We supply rehabilitation equipment to clinics and rent it to patients at home. We need a machine for our catalogue that moves a patient's ankle slowly and repeatedly after injury or surgery, while the leg stays passive.

1. Move the foot up and down by at least 35° and 45°, and turn the sole inward and outward by at least 35° and 15°. Both movements are powered and follow the ankle's own joints.
2. Treat either leg. Changing sides must need no tools.
3. Speed adjustable from 15 to 120° per minute.
4. If the patient resists, the motion reverses. The therapist sets the threshold, and its lightest setting is 5 kg on the foot.
5. The patient holds a control with a stop key that takes power off the motors. Motion resumes only when start is pressed. If power fails, the foot stays where it is.
6. Fit patients from 1.4 to 1.8 m tall, and help the user line the machine up with the ankle.
7. Work with the patient lying or sitting. The calf support is set by hand in height and slope, and carries 200 N.
8. So loaded, it must not tip on a 10° slope at any setting.
9. The base takes no more than 900 x 500 mm of a bed. One person carries the machine: 13 kg at most.
10. Run from 230 V mains through a standard cord with an IEC C13 plug, drawing 20 W. It must pass IEC 60601-1, and a spilled drink must not reach mains parts.
11. Read our patient cards: ISO 7816, 85.6 x 54 x 0.76 mm.
12. We expect to sell 400 a year.

# The design

**What the ankle asks for**

The foot turns about two joints. The upper one runs nearly straight across the leg, through the ankle bones. The lower one runs obliquely from the heel. I lean its axis 19° outward, and seen from the side it stands 26° off the square to the sole. Both axes have to meet at the patient's ankle, so no shaft can pass through the middle. The machine must reach round the foot.

For the flexion torque I take 5 kg on the ball of the foot, 120 mm ahead of the ankle: 5 x 9.81 x 0.12 = 5.9 N m. With the yoke level, the hanging parts and the patient's foot add about 8 N m by estimate. That makes 14, so I rate the drive at 15 N m and allow a 22 N m peak for a stiff joint. About the lower axis, the same 5 kg placed 40 mm off the foot's centre line has a lever of only 56 mm, or 2.7 N m. One drive design therefore serves both axes, and 800 a year share one set of moulds and gear cases.

**Reaching round the foot**

A spindle under the foot is the obvious alternative for flexion. Over 90° at a 120 mm radius it needs 2 x 120 x sin 45° = 170 mm of stroke, plus its closed length, just where the second axis has to go. I put drive A beside the ankle instead. It turns a U-shaped yoke of 25 x 6 mm S355, hung on pivots at both sides. At the yoke's hexagon the net section is 455 mm³, so 22 N m gives 48 MPa. The flat middle works harder when a left foot is treated: by estimate the peak twists it by 29 N m, which over 0.284 x 25 x 6² = 256 mm³ is 113 MPa in shear.

Drive B can't sit fixed in the middle of the yoke, because the lower axes of left and right legs lean 38° apart. The yoke therefore has two slanted seats. Drive B's folded bracket is clamped under one or the other by a wing knob. Two locating pins 32 mm apart take its torque, 10 / 0.032 = 310 N each. The foot bracket has two ears, each with a pin for one leg, and a spring plunger keeps the pin in use in drive B. No tools are needed.

**A drive that holds without power**

A spur or planetary drive alone would need a brake to hold the foot in a power cut. A single-start worm with a lead angle of 4.8° locks by friction. The 24 V gearmotor has a 231:1 head, and the wheel has 32 teeth, 7,392:1 in all. At 3000 rpm the joint turns at 146° per minute. With 60% efficiency in the head and 35% in the worm, 10 mN m at the motor gives 15 N m, and 14.5 gives 22.

At the peak, the wheel's 20 mm pitch radius puts 1.1 kN along the worm. A double-row 3000 bearing takes that both ways, against 3.5 kN static, and two 6903 bearings carry the output. The worm is case-hardened 16MnCr5. The wheel is throated bronze from a gear maker, since a throat needs a plunging hob. Drive A's case pushes on its torque arm 54 mm from the axis, with 22 / 0.054 = 407 N.

**Carrying the leg**

Two 5 mm stainless struts rise from a cross shaft in the housing. Spring-loaded bolts lock them flat or in six steps. As an upper bound I take the struts at the lowest raised hole and the calf falling at 60°, where 200 N acts about 250 mm ahead of the shaft. With about 30 N m for the moving parts, that is 80 N m. Each 25 mm strut then sees 40 N m over 521 mm³, or 77 MPa.

The calf slope is clamped at the strut heads by one lever. The shell's centre lies 169 mm from that pivot, so the leg asks at most 34 N m; the foot's parts on the other side relieve this to about 24. A lever pull of 65 N gives 5.2 kN through a needle bearing. Flat 40 mm discs at a friction of 0.2 would hold 29 N m, which is too thin a margin. Two 30° cones at 17.6 mm radius hold 2 x 0.2 x 5200 x 0.0176 / sin 30° = 73 N m.

The leg lies in a shell on two webbing slings between tubes 272 mm apart. The sole slides 56 mm in height, which brings the tread from 107 to 51 mm under the ankle. The foot shell slides 35 mm in length. A rod through the hollow left pivot points at the ankle.

**How the pieces are made**

At 400 a year, flat and folded pieces are laser-cut: struts, yoke, brackets, sole plate. Bores that must line up are finished after folding or welding. The pieces that patients and spills touch are moulded with draft: housing lid, drive covers, foot shell, pendant. The calf shell is curved across the leg only, so it is bent hot from ABS sheet and needs no mould. Gear cases are milled 6061, with bearing seats cut in the block. The base is a bent 22 mm tube welded into a sheet-steel housing, lighter than a plate of the same footprint.

**Current, cables and spills**

A bought 24 V, 60 W medical supply sits in the housing. Its cable climbs the right strut to a control box beside drive A. Coiled lengths let drive B's cable follow the yoke. The stop key, a pulled plug or a broken core of the stop loop drops a latch that cuts both motors until start is pressed. Raised collars surround the two slots in the lid, drains lie below them, and a rubber boot encloses the inlet's terminals.

**Assembly and service**

The drives are built and closed first. The base is welded, reamed, wired and lidded. Then come the first strut, the calf frame, the second strut, the yoke with drive A, the control box, drive B with the foot bracket, the sole, and last the slings and pendant. A gearmotor comes off with its mount by two screws once the covers are open. Drive A's current limit is trimmed to 22 N m on the bench, and drive B's to 10.

**Check against the brief**

- Ranges: met about the machine's axes, 40° up, 50° down, 40° inward and 20° outward, as long as the ankle stands high enough. The knob under drive B reaches about 265 mm below it, so a low strut setting with a steep calf cuts the travel short. With the struts at 29° and the calf falling by 30°, the ankle is only 244 mm up. Such settings must be marked or barred, which isn't in the model yet.
- The ankle's own joints: not shown for the lower one. Its axis rises 58° from the sole and points 38° inward, against about 42° and 23° in the average foot, and 40° about it tilts the sole by only 21°. The yoke's slants and the sole's angle have to be worked out again, and the buyer must be asked whether the 35° means tilt.
- Either leg without tools: met, but the wing knob's hold has to be tested. By estimate the flexion peak asks up to 3.9 kN of it at full inversion. On a 40 mm knob 2.5 N m by hand would give 4, so it is 60 mm wide: the same fingers give 4 x 60 / 40 = 6 kN. That is 6000 / 20.1 = 300 MPa in its M6 stud, or about 390 with the twist, against 640 for class 8.8. In the clamp nut it is about 70 MPa of shear in the thread and 140 in the flange, against some 210.
- Speed: 146° per minute covers the top. The slow end, about 310 rpm at the motor, is to be tested.
- Reversal at 5 kg: to be tested. It is sensed from motor current, through the worm's friction. There is no slip clutch, so the current limit is the last guard. Drive A's 22 N m would be 390 N on a healing foot at drive B's 56 mm lever, so drive B is limited to 10 N m, or 180 N. I let its threshold go up to 10 kg, which is 10 x 9.81 x 0.056 = 5.5 N m; the weights it turns add about 3 by estimate. Whether a stiff joint needs a heavier threshold there is to be tried in the clinic.
- Stop, restart and holding: to be tested on the bench; the latch and the worms are there for it.
- Patients of 1.4 to 1.8 m: to be tested at both ends. The knee of someone 1.4 m tall is about 0.246 x 1400 = 344 mm from the ankle. A calf shell that reached 374 mm would go past it, so the shell ends at 334, with the rear sling 26 mm ahead of its edge. That spares 10 mm on an average shin; a shorter one may need a shorter shell. Its hold on a long calf is to be tested. An ankle lower than 51 mm would need an insole.
- Lining up: met. The pointer is 120 mm long and reaches the bone; one of 80 mm would end 30 to 40 mm short, and the user would have to sight along it. It must be drawn out before the start.
- Calf support and 200 N: met at the slope clamp, 73 N m held against 34. The grip of the slings' cam clamps is to be tested.
- Lying or sitting: met with the shin falling by up to about 50°. A patient in a chair has to stretch the leg out, since the shin can't hang straight down.
- 10° slope: to be tested at the steepest strut setting, 79°. With the calf level, the load's centre is 11 mm ahead of the rear pads there, and the slope moves it back by about 430 x tan 10° = 76 mm. So 200 N pull 65 mm behind the pads, 13 N m. The machine's own 11 kg, by estimate 140 to 210 mm ahead of them, hold 15 to 23. The other settings should stand, with the calf level or falling toward the foot; a calf that rises toward the foot is to be tested. At 79°, rising by 27°, the load pulls 69 mm behind the pads, 14 N m, and the ankle comes 67 mm back. If it tips, the rear pads must move back; the 900 mm leave 118 for that. There is no hole at 89°: with 300 mm struts it would lift the calf only 300 x (sin 89° - sin 79°) = 5 mm more, put the load's centre 41 mm behind the pads, and by estimate tip at 4 to 8°.
- Base and mass: met, 782 x 416 mm and 11 kg.
- Mains: the inlet fits the cord. With drive A at its rated load and drive B at its limit, the motors take (0.21 + 0.16) A x 24 V = 9 W; the 20 W total, IEC 60601-1 and the spill are to be tested.
- Cards: met, by a standard reader in the pendant. Its slot is 54.4 x 1 mm, for a card of 54 x 0.76.
- 400 a year: not shown; the moulds still have to be priced over that number.

Two weak spots remain. The angle sensor sits on the drive's output and misses the wind-up beyond it, by estimate 1.1° in the yoke and 0.35° in the foot bracket per 100 N on the forefoot. I also sized the 8 mm foot bracket for a patient who stamps with 300 N, an estimated 160 to 185 MPa. That is 36 N m at the ankle, above the drives' peak, so the worm mesh has to be tested at it. The wheel's flanks bear 430 MPa at 22 N m, so they would see 430 x √(36 / 22) = 550, over the bronze's 520 for lasting load. Unless a static check clears them, the wheel must grow.

design.py (build123d, millimetres) builds the pieces and their assembly, and ends with product, the parts list, where each made piece names the folder of its shop programs. Its other words: bodies: what moves as one, the first standing still; joins: how the copies of a body hold; joints: a tree, each at 0 in the pose drawn; stops: copies that meet at the end of a range; couples: gears, screws, belts and cables; springs: their two ends; cables: drawn only; order: each copy with the way it comes from, and how far; show: about six seconds of the product at work; beside: lies by the product; carries: the load of its use; yearly: how many are made in a year; spec: the ratings, loads, sizes and flows of such a product; drives: what moves each axis; tools: tool points with their payload. Part 1 of 5:

FILE: design.py
"""Two-motor passive motion machine for the ankle. +x runs from the housing to the toes, +y to the patient's left."""

import functools
import math
from collections import namedtuple

from build123d import *


# ---- Axes and pose
PIVOT_Z = 52.5  # strut foot above the floor
STRUT_L = 300
STAND_SET, INDEX_DROP = 40, 1  # index hole in use; the bolts lie a little under the level of the pivot
STAND_ANGLE = STAND_SET - INDEX_DROP
BRACE_RISE, ANKLE_AHEAD = 120, 115  # ankle axis from the strut head: square to the calf tubes, and along them
CALF_FALL = 18.5
TILT_FORWARD, TILT_BACK = 30, 90  # from the braces standing in line with the struts
TILT_SET = 90 - CALF_FALL - STAND_ANGLE
YOKE_SWING = 30  # from plumb
SOLE_ANGLE = 26  # sole against the square of the yoke arms
PLANTAR_SET = 90 - CALF_FALL - YOKE_SWING - SOLE_ANGLE
PLANTAR, DORSAL, INVERSION, EVERSION = 50, 40, 40, 20
AXIS_B_LEAN, SWEEP = 19, 20  # axis B leans outward; the yoke's slants and drive B are turned by the sweep
DRIVE_A_Y, DRIVE_B_DROP = -186, 195  # middle planes of the drives from the ankle centre
MOULD_DRAFT = 1.5

# ---- Base loop and housing
LOOP_D, LOOP_WALL, LOOP_Z = 22, 1.5, 19
LOOP_REAR, LOOP_FRONT, LOOP_HALF, LOOP_CORNER = 50, 655, 197, 85
LOOP_END = 63  # the tube's ends inside the housing
FEET = [*((x, side * LOOP_HALF) for x in (162, 433) for side in (-1, 1)), (LOOP_FRONT, 0)]
FOOT_D, FOOT_PIN = 20, 6
LID_PROFILE = [(-116, 14, 0), (-115.4, 46.5, 20), (-5, 69, 300), (76.6, 66, 36), (77.4, 23, 0)]  # x, z, corner radius
LID_HALF, LID_WALL, LID_SKIRT = 80.5, 2.4, 12
CHEEK_Y, CHEEK_T = 77, 4
TRAY_Z, TRAY_T, TRAY_REAR, TRAY_FRONT, TRAY_REAR_H, TRAY_FRONT_H = 3, 1.5, -112, 72, 26, 42
LID_POSTS = [(x, y) for x in (-90, 18) for y in (-62, 62)]
LID_POST_L = 35
LID_SCREWS = [(y, 28) for y in (-67, 67)]  # in its front wall
INSERT_SEAT = {4: 5.6, 6: 8}  # for knurled heat-set inserts
INLET_AT, INLET_CUT, INLET_BEZEL = (35, 24), (47, 27.5), (51, 32)  # IEC 60320 C14 with switch and fuses
OUTLET_AT, SLEEVE_HOLE = (-56, 27), 8
SUPPLY_X, SUPPLY_SIZE, SUPPLY_HOLES = -48, (52, 109, 33), [(x, y) for x in (-16, 16) for y in (-49, 49)]
EARTH_AT, EARTH_WASHER_T, EARTH_NUT_H, EARTH_TAG_T = (-8, -2), 0.5, 3.2, 0.8
PADS = [(-104, y) for y in (-66, 66)]
SLOT_COLLAR_TOP, SLOT_COLLAR_WALL, DRAIN_D = 70, 1.6, 3  # a collar round each knob's slot, and a drain under it
INLET_L, BOOT_START, BOOT_END, BOOT_NECK, BOOT_WALL = 26, 6, 48, 7, 2  # behind the tray's front
BOOT_BEAD, BOOT_BEAD_L = 0.7, 6
CABLE_D = 5
GRIP_AT, GRIP_SPAN, GRIP_FOOT, GRIP_H = (28, -50), 14, 2.5, 4.2  # cord grip on the tray's floor

# ---- Stand
STRUT_Y, STRUT_T, STRUT_W, STRUT_HEAD_R = 81, 5, 25, 15
QUADRANT_R, QUADRANT_SPAN = 45, (-101, -15)
INDEX_R, INDEX_HOLE, INDEX_STEPS = 39, 5.1, (0, 30, 40, 50, 60, 70, 80)
STOP_R, STOP_PIN, STOP_SLOT = 25, 4, 4.3
STOP_SEAT = 7
SHAFT_D, SHAFT_NECK, BUSH_D, CAP_D, CAP_T = 12, 10, 15, 24, 2.5
STAND_SHIM, STAND_FLOAT = 1, 0.2  # each side's shim is picked from 0 to 2 to suit the welded width
GUIDE_D, GUIDE_WALL, INDEX_BOLT_D, INDEX_TRAVEL = 12, 2, 7.7, 6
INDEX_KNOB_Y, INDEX_STEM, INDEX_BOLT_IN = 31, 5, 22
STRUT_CLIPS, CLIP_REACH = [(x, -6) for x in (130, 240)], 10.5
HUB_D, HUB_WALL, HUB_Y = 22, 2, 64
DISC_D, FLANGE_T, FRICTION_T, BACKING_T, CLAMP_BOLT = 40, 4, 10, 3, 8
DISC_PINS, DISC_PIN_L, TILT_PIN_L, TILT_SLOT_DEPTH = [(-12, y) for y in (-5, 5)], 16, 24, 3  # the second pin is the tilt stop
CONE_D, CONE_DEPTH, CONE_ANGLE, CONE_WEAR, FLANGE_BACK = 37, 3, 30, 0.5, 5
CLAMP_WASHER_T, CLAMP_BEARING_T, LEVER_L = 2, 4, 78

# ---- Calf frame, about the ankle: x along the tubes, z square to them
TUBE_Y, TUBE_D, TUBE_REAR, TUBE_FRONT = 136, 18, -382, -24
TUBE_WALL, BRACE_WALL = 3, 1.5  # the tubes are tapped M3
BRACE_D, BRACE_ROOT = 16, 28
BRACE_L = math.hypot(TUBE_Y - BRACE_ROOT, BRACE_RISE)
BRACE_ANGLE = math.degrees(math.atan2(BRACE_RISE, TUBE_Y - BRACE_ROOT))
EYE_BALL, EYE_W, EYE_BORE, EYE_PIN_X, EYE_SPIGOT = 28, 12, 16, -34, 20
EYE_BUSH_L, YOKE_FLOAT, YOKE_WASHER_T = 6, 2, 1.5
CLAMPS_X = (-308, -232)
CLAMP_L, CLAMP_WALL, CLAMP_BED, CLAMP_SKIRT, CLAMP_LIP, CLAMP_TOP, CLAMP_SCREW_X = 46, 2.5, 15.5, -4, -17, 27, 11
FLAP_PIVOT, FLAP_Z, FLAP_TIP, FLAP_PIN, FLAP_OPEN = (-3, 22.5), 24, 24, 3, 100
CAM_W, CAM_R, CAM_PAST, CAM_TEETH, CAM_PITCH, CAM_TOOTH = 34, 6.2, 0.5, 3, 1, 0.7
WEB_T, SLING_W, TOGGLE_D = 1.5, 35, 10
SLING_TAILS = {"rear": ((104, 2), (128, 4)), "front": ((100, 5), (110, 10))}  # length and hang, right then left
SHELL_REAR, SHELL_FRONT, SHELL_T, SHELL_Z, SHELL_R, SHELL_WRAP, SHELL_FLANGE = -334, -196, 3, -43, 70, 68, 32
SHELL_KEEL, SLING_WRAP = 3, 42
HOOK_X, HOOK_SCREWS, HOOK_GAP, HOOK_T, HOOK_W, HOOK_SPAN, HOOK_DEPTH, HOOK_LIP = -148, (-20, 20), 3, 2, 16, 78, 44, 8
BOX_REAR, BOX_FRONT, BOX_OUT, BOX_IN, BOX_TOP, BOX_BOTTOM, BOX_WALL = -147, -59.5, -203, -146, -4.5, -32, 2.5
PLATE_T, TORQUE_ARM_T, TORQUE_ARM_TOP, TORQUE_ARM_BOTTOM = 3, 8, -2, -23.5
LUG_SEAT = 3  # depth of the torque arm's groove
BOX_SCREWS = [(x, -152) for x in (-141, -65.5)]
BOX_POSTS = [(-140, -186)]
BOX_SLEEVES_X, BOX_SLEEVE_Z, GROMMET_Z, SOCKET_AT = (-128, -88), -21, -26.5, (-107, -170)
BOX_SLOT_W, GROMMET_W = 9, 7
BOARD_AT, BOARD_SIZE, BOARD_HOLES, BOARD_DROP = (-104, -174), (62, 48), [(x, y) for x in (-27, 27) for y in (-20, 20)], 6
BOARD_T = 1.6
BOARD_PLUGS = {"supply": (-27, 10, 90), "drive a": (12, 19, 0), "drive b": (-12, 19, 0), "pendant": (-6, -19, 0)}  # x, y, turn
PLUG_POLES, PLUG_PITCH, PLUG_H = {"supply": 2, "drive a": 8, "drive b": 8, "pendant": 6}, 2, 8  # JST PH

# ---- Drive, about its output in the plane of the seam: z out of the output side, x along the sleeve
HEAD_R, HEAD_H, SLEEVE_R, SLEEVE_Y, SLEEVE_L, COVER_WALL = 47, 27, 24, 22.5, 147, 2.2
BADGE_R, DIAL_R, COVER_SCREW_R, COVER_SEAT = 19, 27, 39, 22
COVER_SCREWS = [(COVER_SCREW_R, 0), (-COVER_SCREW_R, 0), (0, -COVER_SCREW_R), (139, SLEEVE_Y)]
SLEEVE_SEAT, DRIVE_CABLE_Y, DRIVE_CABLE_OUT = 19, -28, 57
NECK_X, NECK_D, NECK_RIB, DRIVE_CABLE_IN = 28, 7, 1.4, 25  # a rib in each cover holds the cable's sleeve by its neck
LUG_X, LUG_Y, LUG_W, LUG_H, LUG_HOLES = 54, -13, 14, 26, (-7, 7)
MODULE, WHEEL_TEETH, WORM_PITCH_D, WORM_Y, WHEEL_W, BACKLASH = 1.25, 32, 15, 27.6, 12, 0.1
LEAD_ANGLE = math.degrees(math.asin(MODULE / WORM_PITCH_D))  # under 5 degrees: the worm locks itself
WORM_LEAD = math.pi * MODULE / math.cos(math.radians(LEAD_ANGLE))
WHEEL_PITCH_D = WHEEL_TEETH * WORM_LEAD / math.pi
WORM_D, WORM_ROOT, WORM_HALF = WORM_PITCH_D + 2 * MODULE, WORM_PITCH_D - 2.5 * MODULE, 9
FAR_BEARING_X, THRUST_BEARING_X, THRUST_BEARING_W, WORM_END = -18, 19, 12, 43
WORM_SHIM = 0.3  # one under each circlip of the thrust bearing, picked to leave the worm no end float
CASE_R, CASE_H, CASE_FACE, CASE_TOP, POCKET_D, POCKET_FLOOR = 31, 19, 35, 42.5, 45, -7.5
NOSE_R, NOSE_X, WORM_BORE = 21, 6, 19
LOW_BEARING_Z, TOP_BEARING_Z, LID_SPIGOT_Z, GEAR_LID_T, SEAL_Z = -14, 13, 12, 3, 15.5
GEAR_LID_SCREW_R, GEAR_LID_SCREWS, END_STOP_R, END_STOP_ANGLE = 27, (60, 180, 300), 18.2, 69
ARM_T, ARM_HUB_R, ARM_NOSE_W, ARM_NOSE_R, ARM_B_SPREAD, END_FLOAT = 5, 15, 8, 21, 16, 0.2
MOUNT_SCREWS, MOUNT_EAR_T, MOTOR_X, MOTOR_D, MOTOR_L, MOTOR_SCREW_R = [(15, z) for z in (-15.5, 15.5)], 5, 48, 32, 87, 9
MOUNT_SPIGOT_L, MOTOR_SHAFT_D, MOTOR_SHAFT_FLAT, MOTOR_SHAFT_L = 2, 6, 2.5, 13
MOTOR_RPM, GEARHEAD = 3000, 231
OUTPUT_D, OUTPUT_TOP, SHOULDER_D, COLLAR_D, SET_SCREW_Z = 17, 34, 21, 24, 30.5
PIN_D, PIN_COLLAR, PIN_HEX, PIN_HEX_L = 14, 6, 12, 10
PLUNGER_D, LOCK_DEPTH, PLUNGER_TRAVEL = 3, 2.5, 3
SET_SCREW_TURNS, DIMPLE_D = (180, 270), 4.4  # drive B's plunger takes the first hole
KEY_W, KEY_L, KEY_MIDDLE = 5, 16, 3.3  # DIN 6885 B
POT_EARS, POT_TAIL = [(x, 0) for x in (-17, 17)], -23
OUTPUT_A_TURN = 60 - CALF_FALL - YOKE_SWING  # the hexagon of output A follows the yoke
OUTPUT_B_TURN = (INVERSION - EVERSION) / 2  # each leg's pin is clocked by this, so that output B turns 30 degrees each way for both

# ---- Yoke, about the ankle: -z along the arms, x toward the toes
YOKE_Y, YOKE_T, YOKE_W, YOKE_MIDDLE, SLANT_DROP = 127, 6, 25, 40, 237  # outer faces
YOKE_BEND = 10
YOKE_HEX = 14
YOKE_CLIPS = [(-8, z) for z in (-102, -181)]
SEAT_PAD, SEAT_SHARE = 14, (0.2, 0.7)  # under drive B each slant is wider at the rear, along this share of its length
CLAMP_NUT_X, WING_REAR, WING_FRONT = 9, 20, 17  # along drive B's sleeve
DOWEL_D, DOWEL_SHANK, DOWEL_SPAN, DOWEL_STAND, DOWEL_LEAD, DOWEL_LAND = 6, 5, 32, 4.5, 1.2, 1.2
BRACKET_T, BRACKET_W, BRACKET_R, BRACKET_TOP = 10, 20, 12, 16
BRACKET_SEAT = 1.5  # depth of the drive bracket's groove
POINTER_D, POINTER_IN, POINTER_OUT, CHAIN_X = 4, 106, 226, -62

# ---- Foot, about the ankle: x to the toes, z square to the sole
EAR_T, EAR_R, CROSS_W, CROSS_MIDDLE = 8, 18, 33, 32
TONGUE_ROOT, TONGUE_W, TONGUE_FILLET, TONGUE_X, TONGUE_NOTCH = 38, 30, 10, 31, 8
POST_X, POST_W, POST_END, POST_END_R, POST_TRAVEL = 13, 12, -212, 3, 56  # the tread comes from 107 to 51 under the ankle
SOCKET_W, SOCKET_TOP, SOCKET_L, HEIGHT_KNOB_Z = 16, -132, 36, -151
POST_STOP_Z = -142
SOLE_Z, SOLE_T, SOLE_ROUNDS = -125, 5, [(-20, 44), (120, 52), (170, 42)]
FOOT_KNOB_X, FOOT_GUIDE_X, FOOT_TRAVEL = 158, -28, (-25, 10)
FOOT_GUIDE_D = 8
FOOT_Z, FOOT_HALF, FOOT_TOE, FOOT_CORNER, FOOT_WALL, HEEL_LEAN = -107, 56, 238, 214, 3, 7
TOE_BLEND = 2.5
HEEL_PROFILE = [(-70, -41, 0), (-22, -50, 40), (20, -82, 40), (64, -104, 30), (206, -104, 0), (212, FOOT_Z, 0), (250, FOOT_Z, 0)]
FOOT_RIBS_Y, FOOT_RIBS_X = (-20, 20), (FOOT_GUIDE_X, 60, FOOT_KNOB_X, 195)
TAB_AT, TAB_LEAN, TAB_T, TAB_W, TAB_L, TAB_Y = (32, -114), 30, 1.5, 41, 22, 56.8
TAB_FOLD, TAB_TURN, TAB_GAP = 35, 3, 0.1  # the slope and the radius by which its outer leaf comes down on the inner
RING_WIRE, RING_H, STRAP_W, ANKLE_STRAP_H, ANKLE_STRAP_TAILS = 3, 10, 40, 41, (100, 85)
FORE_STRAP_X, FORE_STRAP_TOP, FORE_STRAP_END, FORE_STRAP_LAP = 110, -73, -143, 48
PAD_W, PAD_T, PAD_CORNER = 72, 5, 16

# ---- Pendant, about the cord's end of its seam: y along it, z out of its face
PENDANT_OUTLINE = [(32, 0, 7), (36, 82, 40), (45, 110, 40), (44, 180, 9)]
PENDANT_TOP, PENDANT_BOTTOM, PENDANT_WEDGE, PENDANT_WALL, PENDANT_EDGE = 14, 15, 4.5, 2.4, 3
PENDANT_AT, PENDANT_TURN = (454, -356), -2.5
CORD_CLIP_AT, CORD_CLIP_TURN, CORD_CLIP_R = (519, -402), 12, 4.5
WINDOW_Y, WINDOW_SIZE = 141, (58, 34)
KEYPAD_OUTLINE, KEYPAD_RECESS, KEYPAD_T = [(24, 9, 3), (26, 88, 20), (33, 108, 20), (33, 162, 3)], 1.5, 0.8
TAIL_Y, TAIL_SLOT, TAIL_PLUG_Y, LIP_H = 22, (15, 3), 38, 1.3
SOFT_KEYS, SOFT_KEY = [(x, 116) for x in (-22.5, -7.5, 7.5, 22.5)], (12, 7)
BLUE_KEYS, START_KEY, STOP_KEY, MAIN_KEY = [(0, 101), (-12.5, 77), (-12.5, 59)], (12.5, 77), (12.5, 59), (20, 10)
PANEL_SIZE, PANEL_Y, PANEL_Z, PANEL_T, PANEL_LAP, CORD_X = (41, 15), 3.6, -4, 2, 1.2, -8
KEYBOARD_Y, KEYBOARD_SIZE, KEYBOARD_Z = 93, (56, 146), 1.6
KEYBOARD_PLUG, CORD_GRIP_Y = (-14, -64), 12
KEYBOARD_HOLES = [(x, y) for x in (-23, 23) for y in (44, 92)]
PENDANT_SCREWS = [(side * x, y) for x, y in ((22, 16), (34, 170)) for side in (-1, 1)]
CARD_SLOT = (55, 1.6)  # for an ISO 7816 card
READER_Y, DISPLAY_PINS_Y, READER_PINS_Y = 148, 123.5, 163.5  # each row of pins is soldered clear of the other unit


# ---------------------------------------------------------------- Features that many pieces use

def sin(angle):
    return math.sin(math.radians(angle))


def cos(angle):
    return math.cos(math.radians(angle))


def tan(angle):
    return math.tan(math.radians(angle))


def polar(radius, angle):
    return radius * cos(angle), radius * sin(angle)


def outline(corners, inset=0.0):
    """A sketch through corners (x, y) or (x, y, radius), drawn in by inset."""
    with BuildSketch() as sketch:
        with BuildLine():
            Polyline(*[c[:2] for c in corners], close=True)
        make_face()
        for x, y, radius in (c for c in corners if len(c) > 2 and c[2]):
            fillet(sketch.vertices().sort_by_distance((x, y, 0))[0], radius)
        if inset:
            offset(amount=-inset, kind=Kind.INTERSECTION)
    face = sketch.face()
    return face if face.normal_at().Z > 0 else -face


def half_section(steps):
    """The half section of a round piece from (diameter, z) steps, to be revolved about z."""
    return Plane.XZ * outline([(d / 2, *rest) for d, *rest in steps])


def belt(a, b):
    """Inside a sketch: two circles (x, y, radius) and what lies between their tangents."""
    heading = math.degrees(math.atan2(b[1] - a[1], b[0] - a[0]))
    spread = math.degrees(math.acos((a[2] - b[2]) / math.dist(a[:2], b[:2])))
    add(outline([(x + r * cos(heading + side * spread), y + r * sin(heading + side * spread)) for (x, y, r), side in ((a, -1), (b, -1), (b, 1), (a, 1))]))
    for x, y, r in (a, b):
        with Locations((x, y)):
            Circle(r)


X, Y, Z = Vector(1, 0, 0), Vector(0, 1, 0), Vector(0, 0, 1)
UP = (Align.CENTER, Align.CENTER, Align.MIN)
DOWN = (Align.CENTER, Align.CENTER, Align.MAX)
PITCH = {3: 0.5, 4: 0.7, 5: 0.8, 6: 1, 8: 1.25, 10: 1}  # M10 is fine
PRESS, RUN = 0.03, 0.05  # taken on the shaft
Bore = namedtuple("Bore", "at along d depth thread thread_depth reamed sink", defaults=(0, 0, False, 0))


def tapped(at, along, size, depth, through=False):
    depth += 2.1 * PITCH[size] * through
    return Bore(at, along, round(size - PITCH[size], 1), depth + (2 if through else 3) * PITCH[size], size, round(depth, 2))


def reamed(at, along, d, depth):
    return Bore(at, along, d, depth, reamed=True)


def pin_hole(at, along, d, depth):
    """Reamed two hundredths under the dowel that is pressed into it."""
    return reamed(at, along, d - 0.02, depth)


def drill(bores):
    """Inside a part: drilled holes with their points, threads and countersinks."""
    for b in bores:
        steps = [(0, 0), (b.sink or b.thread or b.d, 0)]
        if b.sink:
            steps.append((b.d, (b.sink - b.d) / 2))
        if b.thread:
            steps += [(b.thread, b.thread_depth), (b.d, b.thread_depth)]
        steps += [(b.d, b.depth), (0, b.depth + 0.3 * b.d)]
        if b.sink == 0:
            steps[:2] = [(0, -0.5), (steps[1][0], -0.5)]
        revolve(Plane(b.at, z_dir=b.along) * half_section(steps), Axis(b.at, b.along), mode=Mode.SUBTRACT)


Blank = namedtuple("Blank", "face t bends place", defaults=((), Plane.XY))
Bend = namedtuple("Bend", "start end angle radius")  # the flange lies to the left of the line; up is positive


def k_factor(radius, t):
    return 0.38 if radius <= t else 0.43 if radius <= 3 * t else 0.5


def allowance(angle, radius, t):
    return math.radians(abs(angle)) * (radius + k_factor(radius, t) * t)


def setback(angle, radius, t):
    """From the outside corner of a bend back to where the bend begins."""
    return (radius + t) * tan(abs(angle) / 2)


def bend_moves(bend, t):
    """Where a bend begins on the blank, its axis, and the move that it gives its flange."""
    start, end = Vector(bend.start), Vector(bend.end)
    half = Z.cross(end - start).normalized() * allowance(bend.angle, bend.radius, t) / 2
    axis = Axis(start - half + Z * (t + bend.radius if bend.angle > 0 else -bend.radius), end - start)
    return start - half, end - half, 2 * half, axis, Pos(axis.position) * Location((0, 0, 0), axis.direction, bend.angle) * Pos(-axis.position - 2 * half)


def folded(blank):
    """A blank folded along its bend lines; what lies at its origin stays flat."""
    moves = [bend_moves(bend, blank.t) for bend in blank.bends]
    zones = [Face(Wire.make_polygon([a, b, b + across, a + across])) for a, b, across, *_ in moves]
    flats = blank.face.cut(*zones).faces() if zones else [blank.face]

    def grow(point, place):
        flat = min(flats, key=lambda f: f.distance_to(point))
        solids = [place * Solid.extrude(flat, Z * blank.t)]
        for bend, (a, b, across, axis, move) in zip(blank.bends, moves):
            if flat.distance_to((a + b) / 2) < 1e-4:
                section = Face(Wire.make_polygon([a, b, b + Z * blank.t, a + Z * blank.t]))
                solids.append(place * Solid.revolve(section, abs(bend.angle), axis if bend.angle > 0 else axis.reverse()))
                solids += grow((a + b) / 2 + across, place * move)
        return solids

    first, *others = grow(Vector(), blank.place.location)
    return first.fuse(*others, tol=1e-4) if others else first


def strip(legs, width, t, start=(0, 0), heading=0):
    """Bend lines along a strip from legs (straight, angle, inside radius), and the length at which the last bend ends."""
    bends, run = [], 0
    along, across = Vector(polar(1, heading)), Vector(polar(width / 2, heading + 90))
    for straight, angle, radius in legs:
        middle = Vector(start) + along * (run + straight + allowance(angle, radius, t) / 2)
        bends.append(Bend(tuple(middle + across)[:2], tuple(middle - across)[:2], angle, radius))
        run += straight + allowance(angle, radius, t)
    return bends, run


def both_ways(legs, last, width, t):
    """Bend lines and whole length of a strip that is bent alike to each side of its middle."""
    (ahead, run), (behind, _) = strip(legs, width, t), strip(legs, width, t, heading=180)
    return ahead + behind, 2 * (run + last)


def flange_place(blank, *bends):
    """Where the blank's coordinates lie after these bends."""
    place = blank.place.location
    for bend in bends:
        place = place * bend_moves(bend, blank.t)[-1]
    return place


def rectangle(length, width, corner=0.0):
    return outline([(x * length / 2, y * width / 2, corner) for x, y in ((-1, -1), (1, -1), (1, 1), (-1, 1))])


def hexagon(across_flats):
    return outline([polar(across_flats / 2 / cos(30), 60 * k) for k in range(6)])


def drafted(face, height, draft):
    """A sketch drawn up (or down, if height is negative), narrowing by the draft."""
    return Solid.extrude_taper(face if height > 0 else -face, Z * height, draft)


def boss(at, d, start, end, mode=Mode.ADD, draft=0.6):
    """Inside a part: a round boss or core pin that is d across at start and widens toward end."""
    wide = d + 2 * abs(end - start) * tan(draft)
    revolve(Pos(*at) * half_section([(0, start), (d, start), (wide, end), (0, end)]), Axis((*at, 0), Z), mode=mode)


def rib(a, b, t, start, end):
    """A rib from a to b that is t thick at start and widens toward end."""
    wide = t + 2 * abs(end - start) * tan(0.6)
    way = Vector(b) - Vector(a)
    section = Plane(Vector(a), x_dir=Z.cross(way), z_dir=way) * outline([(-t / 2, start), (t / 2, start), (wide / 2, end), (-wide / 2, end)])
    return Solid.extrude(section, way)


def groove(d, width, z):
    """Inside a round part: a groove of this floor diameter from z upward."""
    revolve(half_section([(d, z), (d + 10, z), (d + 10, z + width), (d, z + width)]), Axis.Z, mode=Mode.SUBTRACT)


def round_piece(steps, bores=()):
    with BuildPart() as piece:
        revolve(half_section(steps), Axis.Z)
        drill(bores)
    return piece.part


def ring(outside, inside, length):
    return round_piece([(inside, 0), (outside, 0), (outside, length), (inside, length)])


def drilled(solid, bores):
    with BuildPart() as piece:
        add(solid)
        drill(bores)
    return piece.part


def sheet_piece(blank, bores=()):
    return drilled(folded(blank), bores)


# ---------------------------------------------------------------- Base

LOOP_BORES = [Bore((x, y, -LOOP_D / 2), Z, FOOT_PIN, 4) for x, y in FEET]


def make_base_loop():
    centre = LOOP_FRONT - LOOP_HALF
    with BuildPart() as loop:
        with BuildLine() as path:
            for side in (-1, 1):
                FilletPolyline((LOOP_REAR, side * LOOP_END), (LOOP_REAR, side * LOOP_HALF), (centre, side * LOOP_HALF), radius=LOOP_CORNER)
            ThreePointArc((centre, -LOOP_HALF), (LOOP_FRONT, 0), (centre, LOOP_HALF))
        with BuildSketch(Plane((LOOP_REAR, -LOOP_END, 0), x_dir=(1, 0, 1), z_dir=-Y)):
            Circle(LOOP_D / 2)
            Circle(LOOP_D / 2 - LOOP_WALL, mode=Mode.SUBTRACT)
        sweep(path=path.wire())
        drill(LOOP_BORES)
    return loop.part


INDEX_AT = (INDEX_R * cos(INDEX_DROP), PIVOT_Z - INDEX_R * sin(INDEX_DROP))
STOP_AT = (STOP_R * cos(INDEX_DROP), PIVOT_Z - STOP_R * sin(INDEX_DROP))
GRIP_HOLES = [(GRIP_AT[0], GRIP_AT[1] + side * GRIP_SPAN / 2) for side in (-1, 1)]
KNOB_SLOTS = [(INDEX_AT[0], side * (INDEX_KNOB_Y - INDEX_TRAVEL / 2)) for side in (-1, 1)]
# Reamed in line through both cheeks once the base is welded.
CHEEK_BORES = [reamed((0, PIVOT_Z, CHEEK_T), -Z, BUSH_D, CHEEK_T + 2), reamed((*STOP_AT, CHEEK_T), -Z, STOP_SEAT, CHEEK_T + 2)]


def lid_profile(inset, bottom=-30):
    """The housing seen from the side, its end walls run on down to bottom."""
    rear, *middle, front = LID_PROFILE
    ends = [(a[0] + (a[0] - b[0]) * (a[1] - bottom) / (b[1] - a[1]), bottom) for a, b in ((rear, middle[0]), (front, middle[-1]))]
    return outline([ends[0], *middle, ends[1]], inset)


def cheek_blank():
    with BuildSketch() as cheek:
        add(lid_profile(LID_WALL + 0.4))
        add(outline([(TRAY_REAR, TRAY_Z, 2), (TRAY_FRONT, TRAY_Z, 2), (TRAY_FRONT, 80), (TRAY_REAR, 80)]), mode=Mode.INTERSECT)
        for at, d in (((LOOP_REAR, LOOP_Z), LOOP_D), (INDEX_AT, GUIDE_D)):
            with Locations(at):
                Circle(d / 2 + 0.05, mode=Mode.SUBTRACT)
    return Blank(cheek.face(), CHEEK_T)


def make_cheek():
    return sheet_piece(cheek_blank(), CHEEK_BORES)


def tray_blank():
    width, back = 2 * (CHEEK_Y - CHEEK_T), setback(90, TRAY_T, TRAY_T)
    front, front_run = strip([(TRAY_FRONT - back, 90, TRAY_T)], width, TRAY_T)
    rear, rear_run = strip([(-TRAY_REAR - back, 90, TRAY_T)], width, TRAY_T, heading=180)
    floor = front_run - back - TRAY_Z  # a height on the front wall, laid flat
    end = -rear_run + back + TRAY_Z - TRAY_REAR_H
    with BuildSketch() as tray:
        add(outline([(end, -width / 2), (floor + TRAY_FRONT_H, -width / 2), (floor + TRAY_FRONT_H, width / 2), (end, width / 2)]))
        with Locations((floor + INLET_AT[1], INLET_AT[0])):
            RectangleRounded(INLET_CUT[1], INLET_CUT[0], 1, mode=Mode.SUBTRACT)
        with Locations((floor + OUTLET_AT[1], OUTLET_AT[0])):
            Circle(SLEEVE_HOLE / 2, mode=Mode.SUBTRACT)
        with Locations(LID_POSTS):
            Circle(4.5 / 2, mode=Mode.SUBTRACT)
        with Locations([(SUPPLY_X + x, y) for x, y in SUPPLY_HOLES]):
            Circle(3.4 / 2, mode=Mode.SUBTRACT)
        with Locations([(floor + z, y) for y, z in LID_SCREWS] + GRIP_HOLES):
            Circle(4.2 / 2, mode=Mode.SUBTRACT)
        with Locations(KNOB_SLOTS):
            Circle(DRAIN_D / 2, mode=Mode.SUBTRACT)
        with Locations(EARTH_AT):
            Circle(4 / 2, mode=Mode.SUBTRACT)
    return Blank(tray.face(), TRAY_T, front + rear)


def make_tray():
    return sheet_piece(tray_blank())


@functools.cache
def lid_body(inset):
    half, rim = LID_HALF - inset, LID_PROFILE[0][1]
    with BuildPart() as body:
        extrude(Plane.XZ * lid_profile(inset), LID_HALF + 5, both=True)
        extrude(Plane.YZ * outline([(side * (half - (z - rim) * tan(1)), z) for side, z in ((-1, 0), (1, 0), (1, 80), (-1, 80))]), 150, both=True, mode=Mode.INTERSECT)
        if inset == 0:
            fillet([e for e in body.edges() if e.center().Y > half - 3 and e.center().Z > 1], 3)
            split(bisect_by=Plane.XZ, keep=Keep.BOTTOM)
            mirror(about=Plane.XZ)
    return body.part


def lid_underside(reach=LID_HALF + 5):
    """All that lies under the lid's rim."""
    rear, front = LID_PROFILE[0][1], LID_PROFILE[-1][1]
    with BuildPart() as under:
        with BuildSketch(Plane.XZ):
            add(lid_profile(LID_SKIRT))
            add(outline([(-200, -30), (200, -30), (200, front), (0, front), (-20, rear), (-200, rear)]))
            for at, radius in (((0, PIVOT_Z), 9.5), (STOP_AT, 4), (INDEX_AT, 6)):
                add(outline([(at[0] - radius - 0.5, 40), (at[0] + radius + 0.5, 40), (at[0] + radius, at[1] + radius, radius - 1), (at[0] - radius, at[1] + radius, radius - 1)]))
        extrude(amount=reach, both=True)
        with BuildSketch(Plane.YZ.offset(TRAY_FRONT - 6)):
            for (y, z), (w, h), corner in ((INLET_AT, INLET_BEZEL, 1), (OUTLET_AT, (10, 10), 4)):
                add(outline([(y - w / 2 - 1, 0), (y + w / 2 + 1, 0), (y + w / 2 + 0.5, z + h / 2 + 0.5, corner), (y - w / 2 - 0.5, z + h / 2 + 0.5, corner)]))
        extrude(amount=reach)
    return under.part


def knob_slots(z, wall=0.0):
    """The outlines of the lid's two slots, or of their collars."""
    with BuildSketch(Plane.XY.offset(z)) as slots:
        with Locations(KNOB_SLOTS):
            SlotCenterToCenter(INDEX_TRAVEL, INDEX_STEM + 1 + 2 * wall, rotation=90)
    return slots.sketch.faces()


LID_BOSS_Z, LID_FRONT = TRAY_Z + TRAY_T + LID_POST_L, LID_PROFILE[-1][0] - 0.1
LID_BORES = [Bore((LID_FRONT, y, z), -X, 3.4, LID_WALL + 1) for y, z in LID_SCREWS]


def housing_lid_moulding():
    rim = LID_PROFILE[-1][1]
    with BuildPart() as ribs:  # two beside each front screw bear on the tray
        add([rib((TRAY_FRONT, y + side * 3), (LID_FRONT, y + side * 3), 1.2, rim, 50) for y, _ in LID_SCREWS for side in (-1, 1)])
        split(bisect_by=Plane((TRAY_FRONT, 0, TRAY_FRONT_H), z_dir=(cos(0.5), 0, sin(0.5))))
    with BuildPart() as bosses:
        add(ribs.part)
        for at in LID_POSTS:
            boss(at, 10, LID_BOSS_Z, 75)
        add(lid_body(LID_WALL / 2), mode=Mode.INTERSECT)
        for at in LID_POSTS:  # cored down to the wall, with a seat for the insert
            boss(at, 4.7, 75, LID_BOSS_Z, Mode.SUBTRACT)
            boss(at, INSERT_SEAT[4], LID_BOSS_Z + 7, LID_BOSS_Z, Mode.SUBTRACT, draft=0)
    with BuildPart() as lid:
        add(lid_body(0))
        add(lid_body(LID_WALL), mode=Mode.SUBTRACT)
        add(lid_underside(), mode=Mode.SUBTRACT)
        add([drafted(face, 4, MOULD_DRAFT) for face in knob_slots(SLOT_COLLAR_TOP - 4, SLOT_COLLAR_WALL)])  # what is spilt runs round them
        extrude(knob_slots(SLOT_COLLAR_TOP), 12, dir=-Z, mode=Mode.SUBTRACT)
        add(bosses.part)
    return lid.part


def make_housing_lid():
    return drilled(housing_lid_moulding(), LID_BORES)


GUIDE_SLOT = (INDEX_TRAVEL + INDEX_STEM + 0.2, INDEX_STEM + 0.2)  # its ends stop the knob's stem


def make_index_guide():
    with BuildPart() as guide:
        add(ring(GUIDE_D, GUIDE_D - 2 * GUIDE_WALL, 2 * CHEEK_Y).moved(Pos(0, 0, -CHEEK_Y)))
        with BuildSketch(Plane.XZ.reverse()):
            with Locations([(0, side * (INDEX_KNOB_Y - INDEX_TRAVEL / 2)) for side in (-1, 1)]):
                SlotOverall(*GUIDE_SLOT, rotation=90)
        extrude(amount=GUIDE_D, mode=Mode.SUBTRACT)
    return guide.part


# z is the distance from the middle of the housing
INDEX_BOLT = [(0, INDEX_BOLT_IN), (INDEX_BOLT_D - 0.6, INDEX_BOLT_IN), (INDEX_BOLT_D, INDEX_BOLT_IN + 0.3), (INDEX_BOLT_D, STRUT_Y - 0.8), (INDEX_BOLT_D - 1, STRUT_Y - 0.3),
              (5, STRUT_Y - 0.3), (5, STRUT_Y + STRUT_T - 0.6), (3.8, STRUT_Y + STRUT_T), (0, STRUT_Y + STRUT_T)]
INDEX_BOLT_BORES = [tapped((0, INDEX_BOLT_D / 2, INDEX_KNOB_Y), -Y, 4, INDEX_BOLT_D, through=True)]
INDEX_SPRING = dict(wire=0.8, outer=7.4, active_coils=20, free_length=58, fitted_length=2 * INDEX_BOLT_IN)


def make_index_bolt():
    return round_piece(INDEX_BOLT, INDEX_BOLT_BORES)


# The stem's shoulder seats on the bolt, and the skirt roofs the lid's slot, half a millimetre over its collar.
KNOB_SKIRT = round(SLOT_COLLAR_TOP + 0.5 - INDEX_AT[1], 1)
INDEX_KNOB = [(0, -3), (3.2, -3), (4, -2.6), (4, INDEX_BOLT_D / 2), (INDEX_STEM, INDEX_BOLT_D / 2), (INDEX_STEM, KNOB_SKIRT), (20, KNOB_SKIRT), (20, KNOB_SKIRT + 1), (12, KNOB_SKIRT + 2.5),
              (11, 31), (9, 32), (0, 32)]
INDEX_KNOB_RELIEF = (3.1, 1.6, INDEX_BOLT_D / 2 - 1.6)


def make_index_knob():
    with BuildPart() as knob:
        revolve(half_section(INDEX_KNOB), Axis.Z)
        groove(*INDEX_KNOB_RELIEF)
    return knob.part


def make_index_spring():
    return ring(INDEX_SPRING["outer"], INDEX_SPRING["outer"] - 2 * INDEX_SPRING["wire"], INDEX_SPRING["fitted_length"])


BUSH_FLANGE, BUSH_BORE = STRUT_Y - CHEEK_Y - STAND_SHIM - STAND_FLOAT, SHAFT_D + 0.08  # the bore closes by 0.04 as the bush goes in
STAND_BUSH = [(BUSH_BORE, -6), (BUSH_D - 0.6, -6), (BUSH_D + 0.04, -5.2), (BUSH_D + 0.04, 0), (18, 0), (18, BUSH_FLANGE), (BUSH_BORE + 0.6, BUSH_FLANGE), (BUSH_BORE, BUSH_FLANGE - 0.3)]


CHEEK_INSIDE = CHEEK_Y - CHEEK_T
STAND_STOP = [(0, CHEEK_INSIDE - 2), (10, CHEEK_INSIDE - 2), (10, CHEEK_INSIDE), (STOP_SEAT + 0.04, CHEEK_INSIDE), (STOP_SEAT + 0.04, CHEEK_Y), (STOP_SEAT - 0.2, CHEEK_Y + 0.5), (STOP_SEAT - 0.2, CHEEK_Y + BUSH_FLANGE),
              (STOP_PIN, CHEEK_Y + BUSH_FLANGE), (STOP_PIN, STRUT_Y + STRUT_T - 0.4), (STOP_PIN - 0.8, STRUT_Y + STRUT_T), (0, STRUT_Y + STRUT_T)]


def make_stand_bush():
    return round_piece(STAND_BUSH)


def make_stand_stop():
    return round_piece(STAND_STOP)


# ---------------------------------------------------------------- Stand

SHAFT_END = STRUT_Y + STRUT_T - 0.3
SHAFT_HALF = [(SHAFT_D, CHEEK_Y - 8), (SHAFT_D - 0.03, CHEEK_Y - 7.5), (SHAFT_D - 0.03, STRUT_Y - 0.3), (SHAFT_D - 0.6, STRUT_Y), (SHAFT_NECK - RUN, STRUT_Y), (SHAFT_NECK - RUN, SHAFT_END - 0.4), (SHAFT_NECK - 0.85, SHAFT_END), (0, SHAFT_END)]
CROSS_SHAFT = [(d, -z) for d, z in SHAFT_HALF[::-1]] + SHAFT_HALF
SHAFT_BORES = [tapped((0, 0, side * SHAFT_END), -side * Z, 6, 12) for side in (-1, 1)]
PIVOT_CAP = [(6.4, 0), (CAP_D, 0), (CAP_D, CAP_T - 1), (CAP_D - 2, CAP_T), (6.4, CAP_T)]


def make_cross_shaft():
    return round_piece(CROSS_SHAFT, SHAFT_BORES)


def make_pivot_cap():
    return round_piece(PIVOT_CAP)


STRUT_BORES = [
    reamed((0, 0, STRUT_T), -Z, SHAFT_NECK, STRUT_T + 2),
    *(Bore((*polar(INDEX_R, -step), STRUT_T), -Z, INDEX_HOLE, STRUT_T + 1) for step in INDEX_STEPS),
    *(tapped((*at, STRUT_T), -Z, 3, STRUT_T, through=True) for at in STRUT_CLIPS),
    *(pin_hole((STRUT_L + x, y, STRUT_T), -Z, 4, STRUT_T + 2) for x, y in DISC_PINS),
]


def strut_blank():
    low, high = QUADRANT_SPAN
    with BuildSketch() as strut:
        with BuildLine():
            rim = CenterArc((0, 0), QUADRANT_R, low, high - low)
            Polyline(rim @ 1, (0, 0), polar(STRUT_W / 2, 195), rim @ 0)
        make_face()
        fillet(strut.vertices().sort_by(Axis.Y)[0], 7)
        belt((0, 0, STRUT_W / 2), (STRUT_L, 0, STRUT_W / 2))
        with Locations((STRUT_L, 0)):
            Circle(STRUT_HEAD_R)
            Circle(CLAMP_BOLT / 2 + 0.15, mode=Mode.SUBTRACT)
        SlotArc(Edge.make_circle(STOP_R, start_angle=-max(INDEX_STEPS) + 0.3, end_angle=-0.3), STOP_SLOT, mode=Mode.SUBTRACT)
        with Locations((52, 0)):
            SlotOverall(7, 4, mode=Mode.SUBTRACT)
    return Blank(strut.face(), STRUT_T)


def make_strut():
    return sheet_piece(strut_blank(), STRUT_BORES)


def backing_disc_blank():
    with BuildSketch() as disc:
        Circle(DISC_D / 2)
        Circle(CLAMP_BOLT / 2 + 0.15, mode=Mode.SUBTRACT)
        with Locations(DISC_PINS):
            Circle(4.2 / 2, mode=Mode.SUBTRACT)
    return Blank(disc.face(), BACKING_T)


def make_backing_disc():
    return sheet_piece(backing_disc_blank())


def cone_at(z):
    """The diameter of the clamp's cone, z from the rim of the hub flange."""
    return CONE_D + 2 * z * tan(CONE_ANGLE)


FRICTION_DISC = [(CLAMP_BOLT + 0.3, -CONE_DEPTH), (cone_at(-CONE_DEPTH), -CONE_DEPTH), (cone_at(CONE_WEAR), CONE_WEAR), (DISC_D - 1, CONE_WEAR), (DISC_D, CONE_WEAR + 0.5),
                 (DISC_D, FRICTION_T - 0.5), (DISC_D - 1, FRICTION_T), (CLAMP_BOLT + 0.3, FRICTION_T)]
FRICTION_BORES = [Bore((*at, FRICTION_T), -Z, 4.1, FRICTION_T + CONE_DEPTH + 1) for at in DISC_PINS]


def make_friction_disc():
    return round_piece(FRICTION_DISC, FRICTION_BORES)


# ---------------------------------------------------------------- Calf frame

# 65 N on the lever is 4.5 N m, and with the needle bearing under it 5.2 kN. Two cones of 30 degrees at 17.6 mm and a friction of 0.2 then hold 73 N m against 24.
FLANGE_SPIGOT, CONE_FLOOR = HUB_D - 2 * HUB_WALL - 0.3, FLANGE_T - CONE_DEPTH - CONE_WEAR
HUB_FLANGE = [(CLAMP_BOLT + 0.3, -FLANGE_BACK - 6), (FLANGE_SPIGOT - 1, -FLANGE_BACK - 6), (FLANGE_SPIGOT, -FLANGE_BACK - 5.5), (FLANGE_SPIGOT, -FLANGE_BACK), (HUB_D + 9, -FLANGE_BACK), (DISC_D, 0),
              (DISC_D, FLANGE_T - 0.3), (DISC_D - 0.6, FLANGE_T), (CONE_D, FLANGE_T), (cone_at(CONE_FLOOR - FLANGE_T), CONE_FLOOR), (CLAMP_BOLT + 0.3, CONE_FLOOR)]
TILT_PIN_R, TILT_PIN_TURN = math.hypot(*DISC_PINS[1]), math.degrees(math.atan2(*DISC_PINS[1][::-1]))


def make_hub_tube():
    return ring(HUB_D, HUB_D - 2 * HUB_WALL, 2 * (HUB_Y - FLANGE_BACK))


def tilt_slot():
    """The strut's long pin runs in it, and its ends stop the calf frame. It is blind, so the flange's welded back has no opening."""
    half = (TILT_FORWARD + TILT_BACK) / 2 - 0.7
    with BuildSketch(Plane.XY.offset(CONE_FLOOR)) as slot:
        SlotArc(Edge.make_circle(TILT_PIN_R, start_angle=90 - half, end_angle=90 + half), 4.4)
    return slot.sketch.face()


def make_hub_flange():
    with BuildPart() as flange:
        revolve(half_section(HUB_FLANGE), Axis.Z)
        extrude(tilt_slot(), TILT_SLOT_DEPTH, dir=-Z, mode=Mode.SUBTRACT)
    return flange.part


# A brace runs along x from the hub's axis to a calf tube's; the hub lies in its xy plane.
BRACE_VENT = [Bore((BRACE_L / 2, -BRACE_D / 2, 0), Y, 3, 3)]  # lets the weld's air out
BRACE_START = 3


def make_brace():
    with BuildPart() as brace:
        with BuildSketch(Plane.YZ.offset(BRACE_START)):
            Circle(BRACE_D / 2)
            Circle(BRACE_D / 2 - BRACE_WALL, mode=Mode.SUBTRACT)
        extrude(amount=BRACE_L - BRACE_START - 5)
        with Locations(Plane((0, 0, 0), z_dir=(cos(BRACE_ANGLE), -sin(BRACE_ANGLE), 0))):
            Cylinder(HUB_D / 2 + 0.1, 100, mode=Mode.SUBTRACT)
        with Locations((BRACE_L, 0, 0)):
            Cylinder(TUBE_D / 2 + 0.1, 100, mode=Mode.SUBTRACT)
        drill(BRACE_VENT)
    return brace.part


# Drilled through tube and eye together once the frame is welded, with both eyes on one mandrel that is set from the torque arm.
EYE_PIN_BORES = [Bore((EYE_PIN_X, TUBE_D / 2, 0), -Y, 4, TUBE_D + 1)]


def tube_bores(left):
    """The left tube also carries the pendant's hook and the pointer's chain."""
    bores = [tapped((x + side * CLAMP_SCREW_X, 0, TUBE_D / 2), -Z, 3, TUBE_WALL, through=True) for x in CLAMPS_X for side in (-1, 1)]
    return bores + [tapped((x, TUBE_D / 2, 0), -Y, 3, TUBE_WALL, through=True) for x in (CHAIN_X, *(HOOK_X + x for x in HOOK_SCREWS)) if left]


def calf_tube(left):
    with BuildPart() as tube:
        with BuildSketch(Plane.YZ.offset(TUBE_REAR)):
            Circle(TUBE_D / 2)
            Circle(TUBE_D / 2 - TUBE_WALL, mode=Mode.SUBTRACT)
        extrude(amount=TUBE_FRONT - TUBE_REAR)
        drill(tube_bores(left) + EYE_PIN_BORES)
    return tube.part


def make_right_tube():
    return calf_tube(False)


def make_left_tube():
    return calf_tube(True)


# The eye's shank runs along z, its bore along y.
EYE_SHANK = TUBE_D - 2 * TUBE_WALL - 0.25
EYE_NECK = -math.sqrt(EYE_BALL**2 - TUBE_D**2) / 2
EYE_END, EYE_FLAT = TUBE_FRONT - EYE_SPIGOT, EYE_BALL + 2
EYE_BORES = [Bore((0, EYE_SHANK / 2, EYE_PIN_X), -Y, 4, EYE_SHANK + 1)]


def make_pivot_eye():
    with BuildPart() as eye:
        revolve(half_section([(0, EYE_END), (EYE_SHANK - 2, EYE_END), (EYE_SHANK, EYE_END + 1), (EYE_SHANK, TUBE_FRONT), (TUBE_D, TUBE_FRONT), (TUBE_D, 0), (0, 0)]), Axis.Z)
        Sphere(EYE_BALL / 2)
        for side in (-1, 1):
            with Locations((0, side * (EYE_W + 10) / 2, 0)):
                Cylinder(EYE_FLAT / 2, 10, rotation=(90, 0, 0), mode=Mode.SUBTRACT)
        Cylinder(EYE_BORE / 2, EYE_BALL, rotation=(90, 0, 0), mode=Mode.SUBTRACT)
        drill(EYE_BORES)
    return eye.part

TORQUE_ARM_BACK = LUG_X + TORQUE_ARM_T - LUG_SEAT
TORQUE_ARM_BORES = [Bore((-LUG_X, DRIVE_A_Y + z, LUG_Y), -X, 6, TORQUE_ARM_T - LUG_SEAT + 1) for z in LUG_HOLES]  # wide, so that the drive finds its place along the pin


def torque_arm_blank():
    """It takes drive A's lug to the right tube on edge: 407 N at the peak is under 45 MPa in the arm and 35 in its two welds."""
    tip, root = DRIVE_A_Y - LUG_H / 2 - 2, -TUBE_Y + TUBE_D / 2 + 2
    with BuildSketch() as arm:
        with Locations((-DRIVE_A_Y, -LUG_Y)):
            add(outline([(tip, TORQUE_ARM_BOTTOM, 2), (-TUBE_Y, TORQUE_ARM_BOTTOM, 10), (root, -TUBE_D / 2, 5), (root, TORQUE_ARM_TOP), (tip, TORQUE_ARM_TOP, 2)]))
            with Locations((-TUBE_Y, 0)):
                Circle(TUBE_D / 2 + 0.05, mode=Mode.SUBTRACT)
    return Blank(arm.face(), TORQUE_ARM_T, (), Plane((-TORQUE_ARM_BACK, DRIVE_A_Y, LUG_Y), x_dir=Y, z_dir=X))


def lug_groove():
    """The lug slides into it from outside. Its flanks take the 22 N m that twist the lug, at 65 MPa; the screws only draw it in."""
    return Plane((-LUG_X, DRIVE_A_Y, LUG_Y), x_dir=Y, z_dir=X) * Pos(-2, 0) * rectangle(LUG_H + 16, LUG_W + RUN, 5.2)


def make_torque_arm():
    with BuildPart() as arm:
        add(folded(torque_arm_blank()))
        extrude(lug_groove(), LUG_SEAT, dir=X, mode=Mode.SUBTRACT)
        drill(TORQUE_ARM_BORES)
    return arm.part


PLATE_EDGE = -TUBE_Y - TUBE_D / 2
BOARD_POSTS = [(BOARD_AT[0] + x, BOARD_AT[1] + y) for x, y in BOARD_HOLES]


def box_plate_blank():
    """Lid of the control box."""
    with BuildSketch() as plate:
        with Locations(-Vector(BOARD_AT)):
            add(outline([(BOX_REAR, BOX_OUT, 3), (BOX_FRONT, BOX_OUT, 2), (BOX_FRONT, PLATE_EDGE), (BOX_REAR, PLATE_EDGE)]))
            with Locations(BOX_SCREWS):
                Circle(3.4 / 2, mode=Mode.SUBTRACT)
            with Locations(BOARD_POSTS + BOX_POSTS):
                Circle(4.2 / 2, mode=Mode.SUBTRACT)
    return Blank(plate.face(), PLATE_T, (), Plane((*BOARD_AT, BOX_TOP)))


def make_box_plate():
    return sheet_piece(box_plate_blank())


BOX_SCREW_BORES = [tapped((*at, BOX_TOP), -Z, 3, 7) for at in BOX_SCREWS]
BOX_FLOOR_BORES = [*(Bore((*at, BOX_BOTTOM), Z, 3.4, BOX_WALL + 1) for at in BOX_POSTS), Bore((*SOCKET_AT, BOX_BOTTOM), Z, 16, BOX_WALL + 1)]


def box_outline():
    return outline([(BOX_REAR, BOX_OUT, 3), (BOX_FRONT, BOX_OUT, 2), (BOX_FRONT, BOX_IN, 2), (BOX_REAR, BOX_IN, 3)])


def box_room():
    """The pocket, with a post for a screw in two of its corners."""
    rear, front, out, inner, post = BOX_REAR + BOX_WALL, BOX_FRONT - BOX_WALL, BOX_OUT + BOX_WALL, BOX_IN - BOX_WALL, 7
    with BuildSketch() as room:
        add(outline([(rear, out), (front, out), (front, inner - post), (front - post, inner - post, 3), (front - post, inner), (rear + post, inner), (rear + post, inner - post, 3), (rear, inner - post)]))
        offset(amount=-3.3)
        offset(amount=3.3)
    return room.face()


def box_notches():
    """Outline and floor of the notch for the lug's screws, and of a slot for each cable: open to the rim, so that a cable is laid in with its plug on."""
    return [(Pos(BOX_FRONT, DRIVE_A_Y) * rectangle(20, LUG_H + 1, 3.3), TORQUE_ARM_BOTTOM), (Pos(BOX_FRONT, DRIVE_A_Y) * rectangle(14, GROMMET_W, 3.3), BOX_BOTTOM + BOX_WALL),
            *((Pos(x, BOX_IN) * rectangle(BOX_SLOT_W, 14, 3.3), BOX_SLEEVE_Z - BOX_SLOT_W / 2) for x in BOX_SLEEVES_X)]


def make_control_box():
    with BuildPart() as box:
        extrude(Pos(0, 0, BOX_BOTTOM) * box_outline(), BOX_TOP - BOX_BOTTOM)
        for shape, floor in [(box_room(), BOX_BOTTOM + BOX_WALL), *box_notches()]:
            extrude(Pos(0, 0, BOX_TOP) * shape, BOX_TOP - floor, dir=-Z, mode=Mode.SUBTRACT)
        drill(BOX_SCREW_BORES + BOX_FLOOR_BORES)
    return box.part


def bare_board(size, holes):
    with BuildPart() as board:
        with BuildSketch():
            Rectangle(*size)
            with Locations(holes):
                Circle(3.2 / 2, mode=Mode.SUBTRACT)
        extrude(amount=BOARD_T)
    return board.part


def make_control_board():
    return bare_board(BOARD_SIZE, BOARD_HOLES)


# A strap clamp sits on the tube's axis, with +y away from the leg.
CLAMP_SIDE = TUBE_D / 2 + CLAMP_WALL + 0.3
CLAMP_INSIDE = CLAMP_L / 2 - 3
CLAMP_PARTING = CLAMP_BED - CLAMP_WALL
CLAMP_BORES = [pin_hole((side * CLAMP_L / 2, *FLAP_PIVOT), -side * X, FLAP_PIN, 5) for side in (-1, 1)]
FLAP_HALF = CLAMP_INSIDE - 0.3
LEDGE_Y = 6
FLAP_BORES = [Bore((side * FLAP_HALF, *FLAP_PIVOT), -side * X, FLAP_PIN + 0.1, 3.5) for side in (-1, 1)]


def clamp_screw_seats():
    return [Pos(side * CLAMP_SCREW_X, 0) * half_section([(0, CLAMP_BED + 1), (6.8, CLAMP_BED + 1), (6.8, CLAMP_BED - 0.1), (3.4, CLAMP_BED - 1.8), (3.3, 5), (0, 5)]) for side in (-1, 1)]


def clamp_body_moulding():
    with BuildPart() as body:
        add(drafted(Pos(0, 0, CLAMP_PARTING) * rectangle(CLAMP_L, 2 * CLAMP_SIDE, 1), CLAMP_SKIRT - CLAMP_PARTING, 1))
        add(drafted(Pos(0, 0, CLAMP_SKIRT) * rectangle(CLAMP_L - 2 * CLAMP_WALL, TUBE_D + 0.6, 0.8), CLAMP_PARTING - CLAMP_SKIRT, 0.7), mode=Mode.SUBTRACT)
        for side in (-1, 1):
            boss((side * CLAMP_SCREW_X, 0), 7, 7, CLAMP_PARTING)
        with BuildSketch(Plane.YZ):  # the saddle
            Circle(TUBE_D / 2)
            add(outline([(-TUBE_D / 2 + 0.02, 0.5), (TUBE_D / 2 - 0.02, 0.5), (TUBE_D / 2 + 0.2, CLAMP_SKIRT), (-TUBE_D / 2 - 0.2, CLAMP_SKIRT)]))
        extrude(amount=CLAMP_L, both=True, mode=Mode.SUBTRACT)
        extrude(Pos(0, 0, CLAMP_PARTING) * outline([(-CLAMP_L / 2, CLAMP_LIP, 1), (CLAMP_L / 2, CLAMP_LIP, 1), (CLAMP_L / 2, CLAMP_SIDE, 1), (-CLAMP_L / 2, CLAMP_SIDE, 1)]), CLAMP_WALL)
        with BuildPart(mode=Mode.PRIVATE) as cheek:
            extrude(Plane.YZ * outline([(CLAMP_LIP + 1, CLAMP_BED), (CLAMP_SIDE - 1, CLAMP_BED), (CLAMP_SIDE - 1.5, FLAP_Z, 2), (1, CLAMP_TOP, 6), (CLAMP_LIP + 2, CLAMP_TOP, 6)]), CLAMP_L)
            add(rib((CLAMP_L / 2 - 1.5, -20), (CLAMP_L / 2 - 1.5, 20), 2.7, CLAMP_TOP + 1, CLAMP_BED), mode=Mode.INTERSECT)
            add(drafted(Pos(CLAMP_INSIDE - 0.4, LEDGE_Y, CLAMP_BED) * rectangle(3, 2.5), FLAP_Z - CLAMP_BED, 1))  # the shut flap lies on this ledge
        add([cheek.part, mirror(cheek.part, Plane.YZ, mode=Mode.PRIVATE)])
        for side, seat in zip((-1, 1), clamp_screw_seats()):
            revolve(seat, Axis((side * CLAMP_SCREW_X, 0, 0), Z), mode=Mode.SUBTRACT)
    return body.part


def make_clamp_body():
    return drilled(clamp_body_moulding(), CLAMP_BORES)


def clamp_flap_moulding():
    """Shut, its teeth stand 5 to 24 degrees past dead centre and up to 0.7 deep in the webbing: both the squeeze and the leg's pull hold it down on its ledges."""
    y, z = FLAP_PIVOT
    tips = [(y - past, z - math.sqrt(CAM_R**2 - past**2)) for past in (CAM_PAST + k * CAM_PITCH for k in reversed(range(CAM_TEETH)))]
    teeth = [(across + ahead, tip + up) for across, tip in tips for ahead, up in ((-0.6, CAM_TOOTH), (-0.1, 0), (0.1, 0), (0.2, CAM_TOOTH))]
    with BuildPart() as flap:
        extrude(Pos(0, 0, FLAP_Z) * outline([(-FLAP_HALF, y - 6, 1), (FLAP_HALF, y - 6, 1), (FLAP_HALF, FLAP_TIP, 14), (-FLAP_HALF, FLAP_TIP, 14)]), CLAMP_WALL)
        fillet(flap.edges().group_by(Axis.Z)[-1], 0.8)
        with BuildPart(mode=Mode.PRIVATE) as lug:
            extrude(Plane.YZ * outline([(y - 4.5, FLAP_Z), (y - 4, z - 4, 3.5), (y + 4, z - 4, 3.5), (y + 4.5, FLAP_Z)]), CLAMP_L)
            add(rib((FLAP_HALF - 1.6, -20), (FLAP_HALF - 1.6, 20), 2.8, z - 5, FLAP_Z), mode=Mode.INTERSECT)
        add([lug.part, mirror(lug.part, Plane.YZ, mode=Mode.PRIVATE)])
        with BuildPart():
            extrude(Plane.YZ * outline([(teeth[0][0] - 0.1, FLAP_Z), *teeth, (teeth[-1][0] + 0.1, FLAP_Z)]), CAM_W, both=True)
            add(rib((0, -20), (0, 20), CAM_W, z - CAM_R, FLAP_Z), mode=Mode.INTERSECT)
    return flap.part


def make_clamp_flap():
    return drilled(clamp_flap_moulding(), FLAP_BORES)


ACROSS_LEG = dict(x_dir=Y, z_dir=Z)  # a blank whose length runs across the leg
SHELL_X = (SHELL_REAR + SHELL_FRONT) / 2
SHELL_LEGS = [(SHELL_KEEL, SHELL_WRAP, SHELL_R), (7, -SHELL_WRAP, 4)]
SLING_R, SLING_TURN = SHELL_R + SHELL_T, 6
SLING_RISE = (CLAMP_BED - SHELL_Z + WEB_T - (SLING_R + WEB_T + SLING_TURN) * (1 - cos(SLING_WRAP))) / sin(SLING_WRAP)
SLING_LEVEL = SHELL_KEEL + (SLING_R + WEB_T + SLING_TURN) * sin(SLING_WRAP) + SLING_RISE * cos(SLING_WRAP)  # where it has turned level


def calf_shell_blank():
    width = SHELL_FRONT - SHELL_REAR
    bends, length = both_ways(SHELL_LEGS, SHELL_FLANGE, width, SHELL_T)
    flange_y = SHELL_KEEL + (SHELL_R + SHELL_T + 4) * sin(SHELL_WRAP) + 7 * cos(SHELL_WRAP)
    slot = length / 2 - SHELL_FLANGE + SLING_LEVEL - 7 - flange_y
    with BuildSketch() as shell:
        RectangleRounded(length, width, 6)
        with Locations([(side * slot, SHELL_X - x) for side in (-1, 1) for x in CLAMPS_X]):
            RectangleRounded(8, SLING_W + 2, 1, mode=Mode.SUBTRACT)
    return Blank(shell.face(), SHELL_T, bends, Plane((0, 0, 0), **ACROSS_LEG))


def make_calf_shell():
    return sheet_piece(calf_shell_blank())
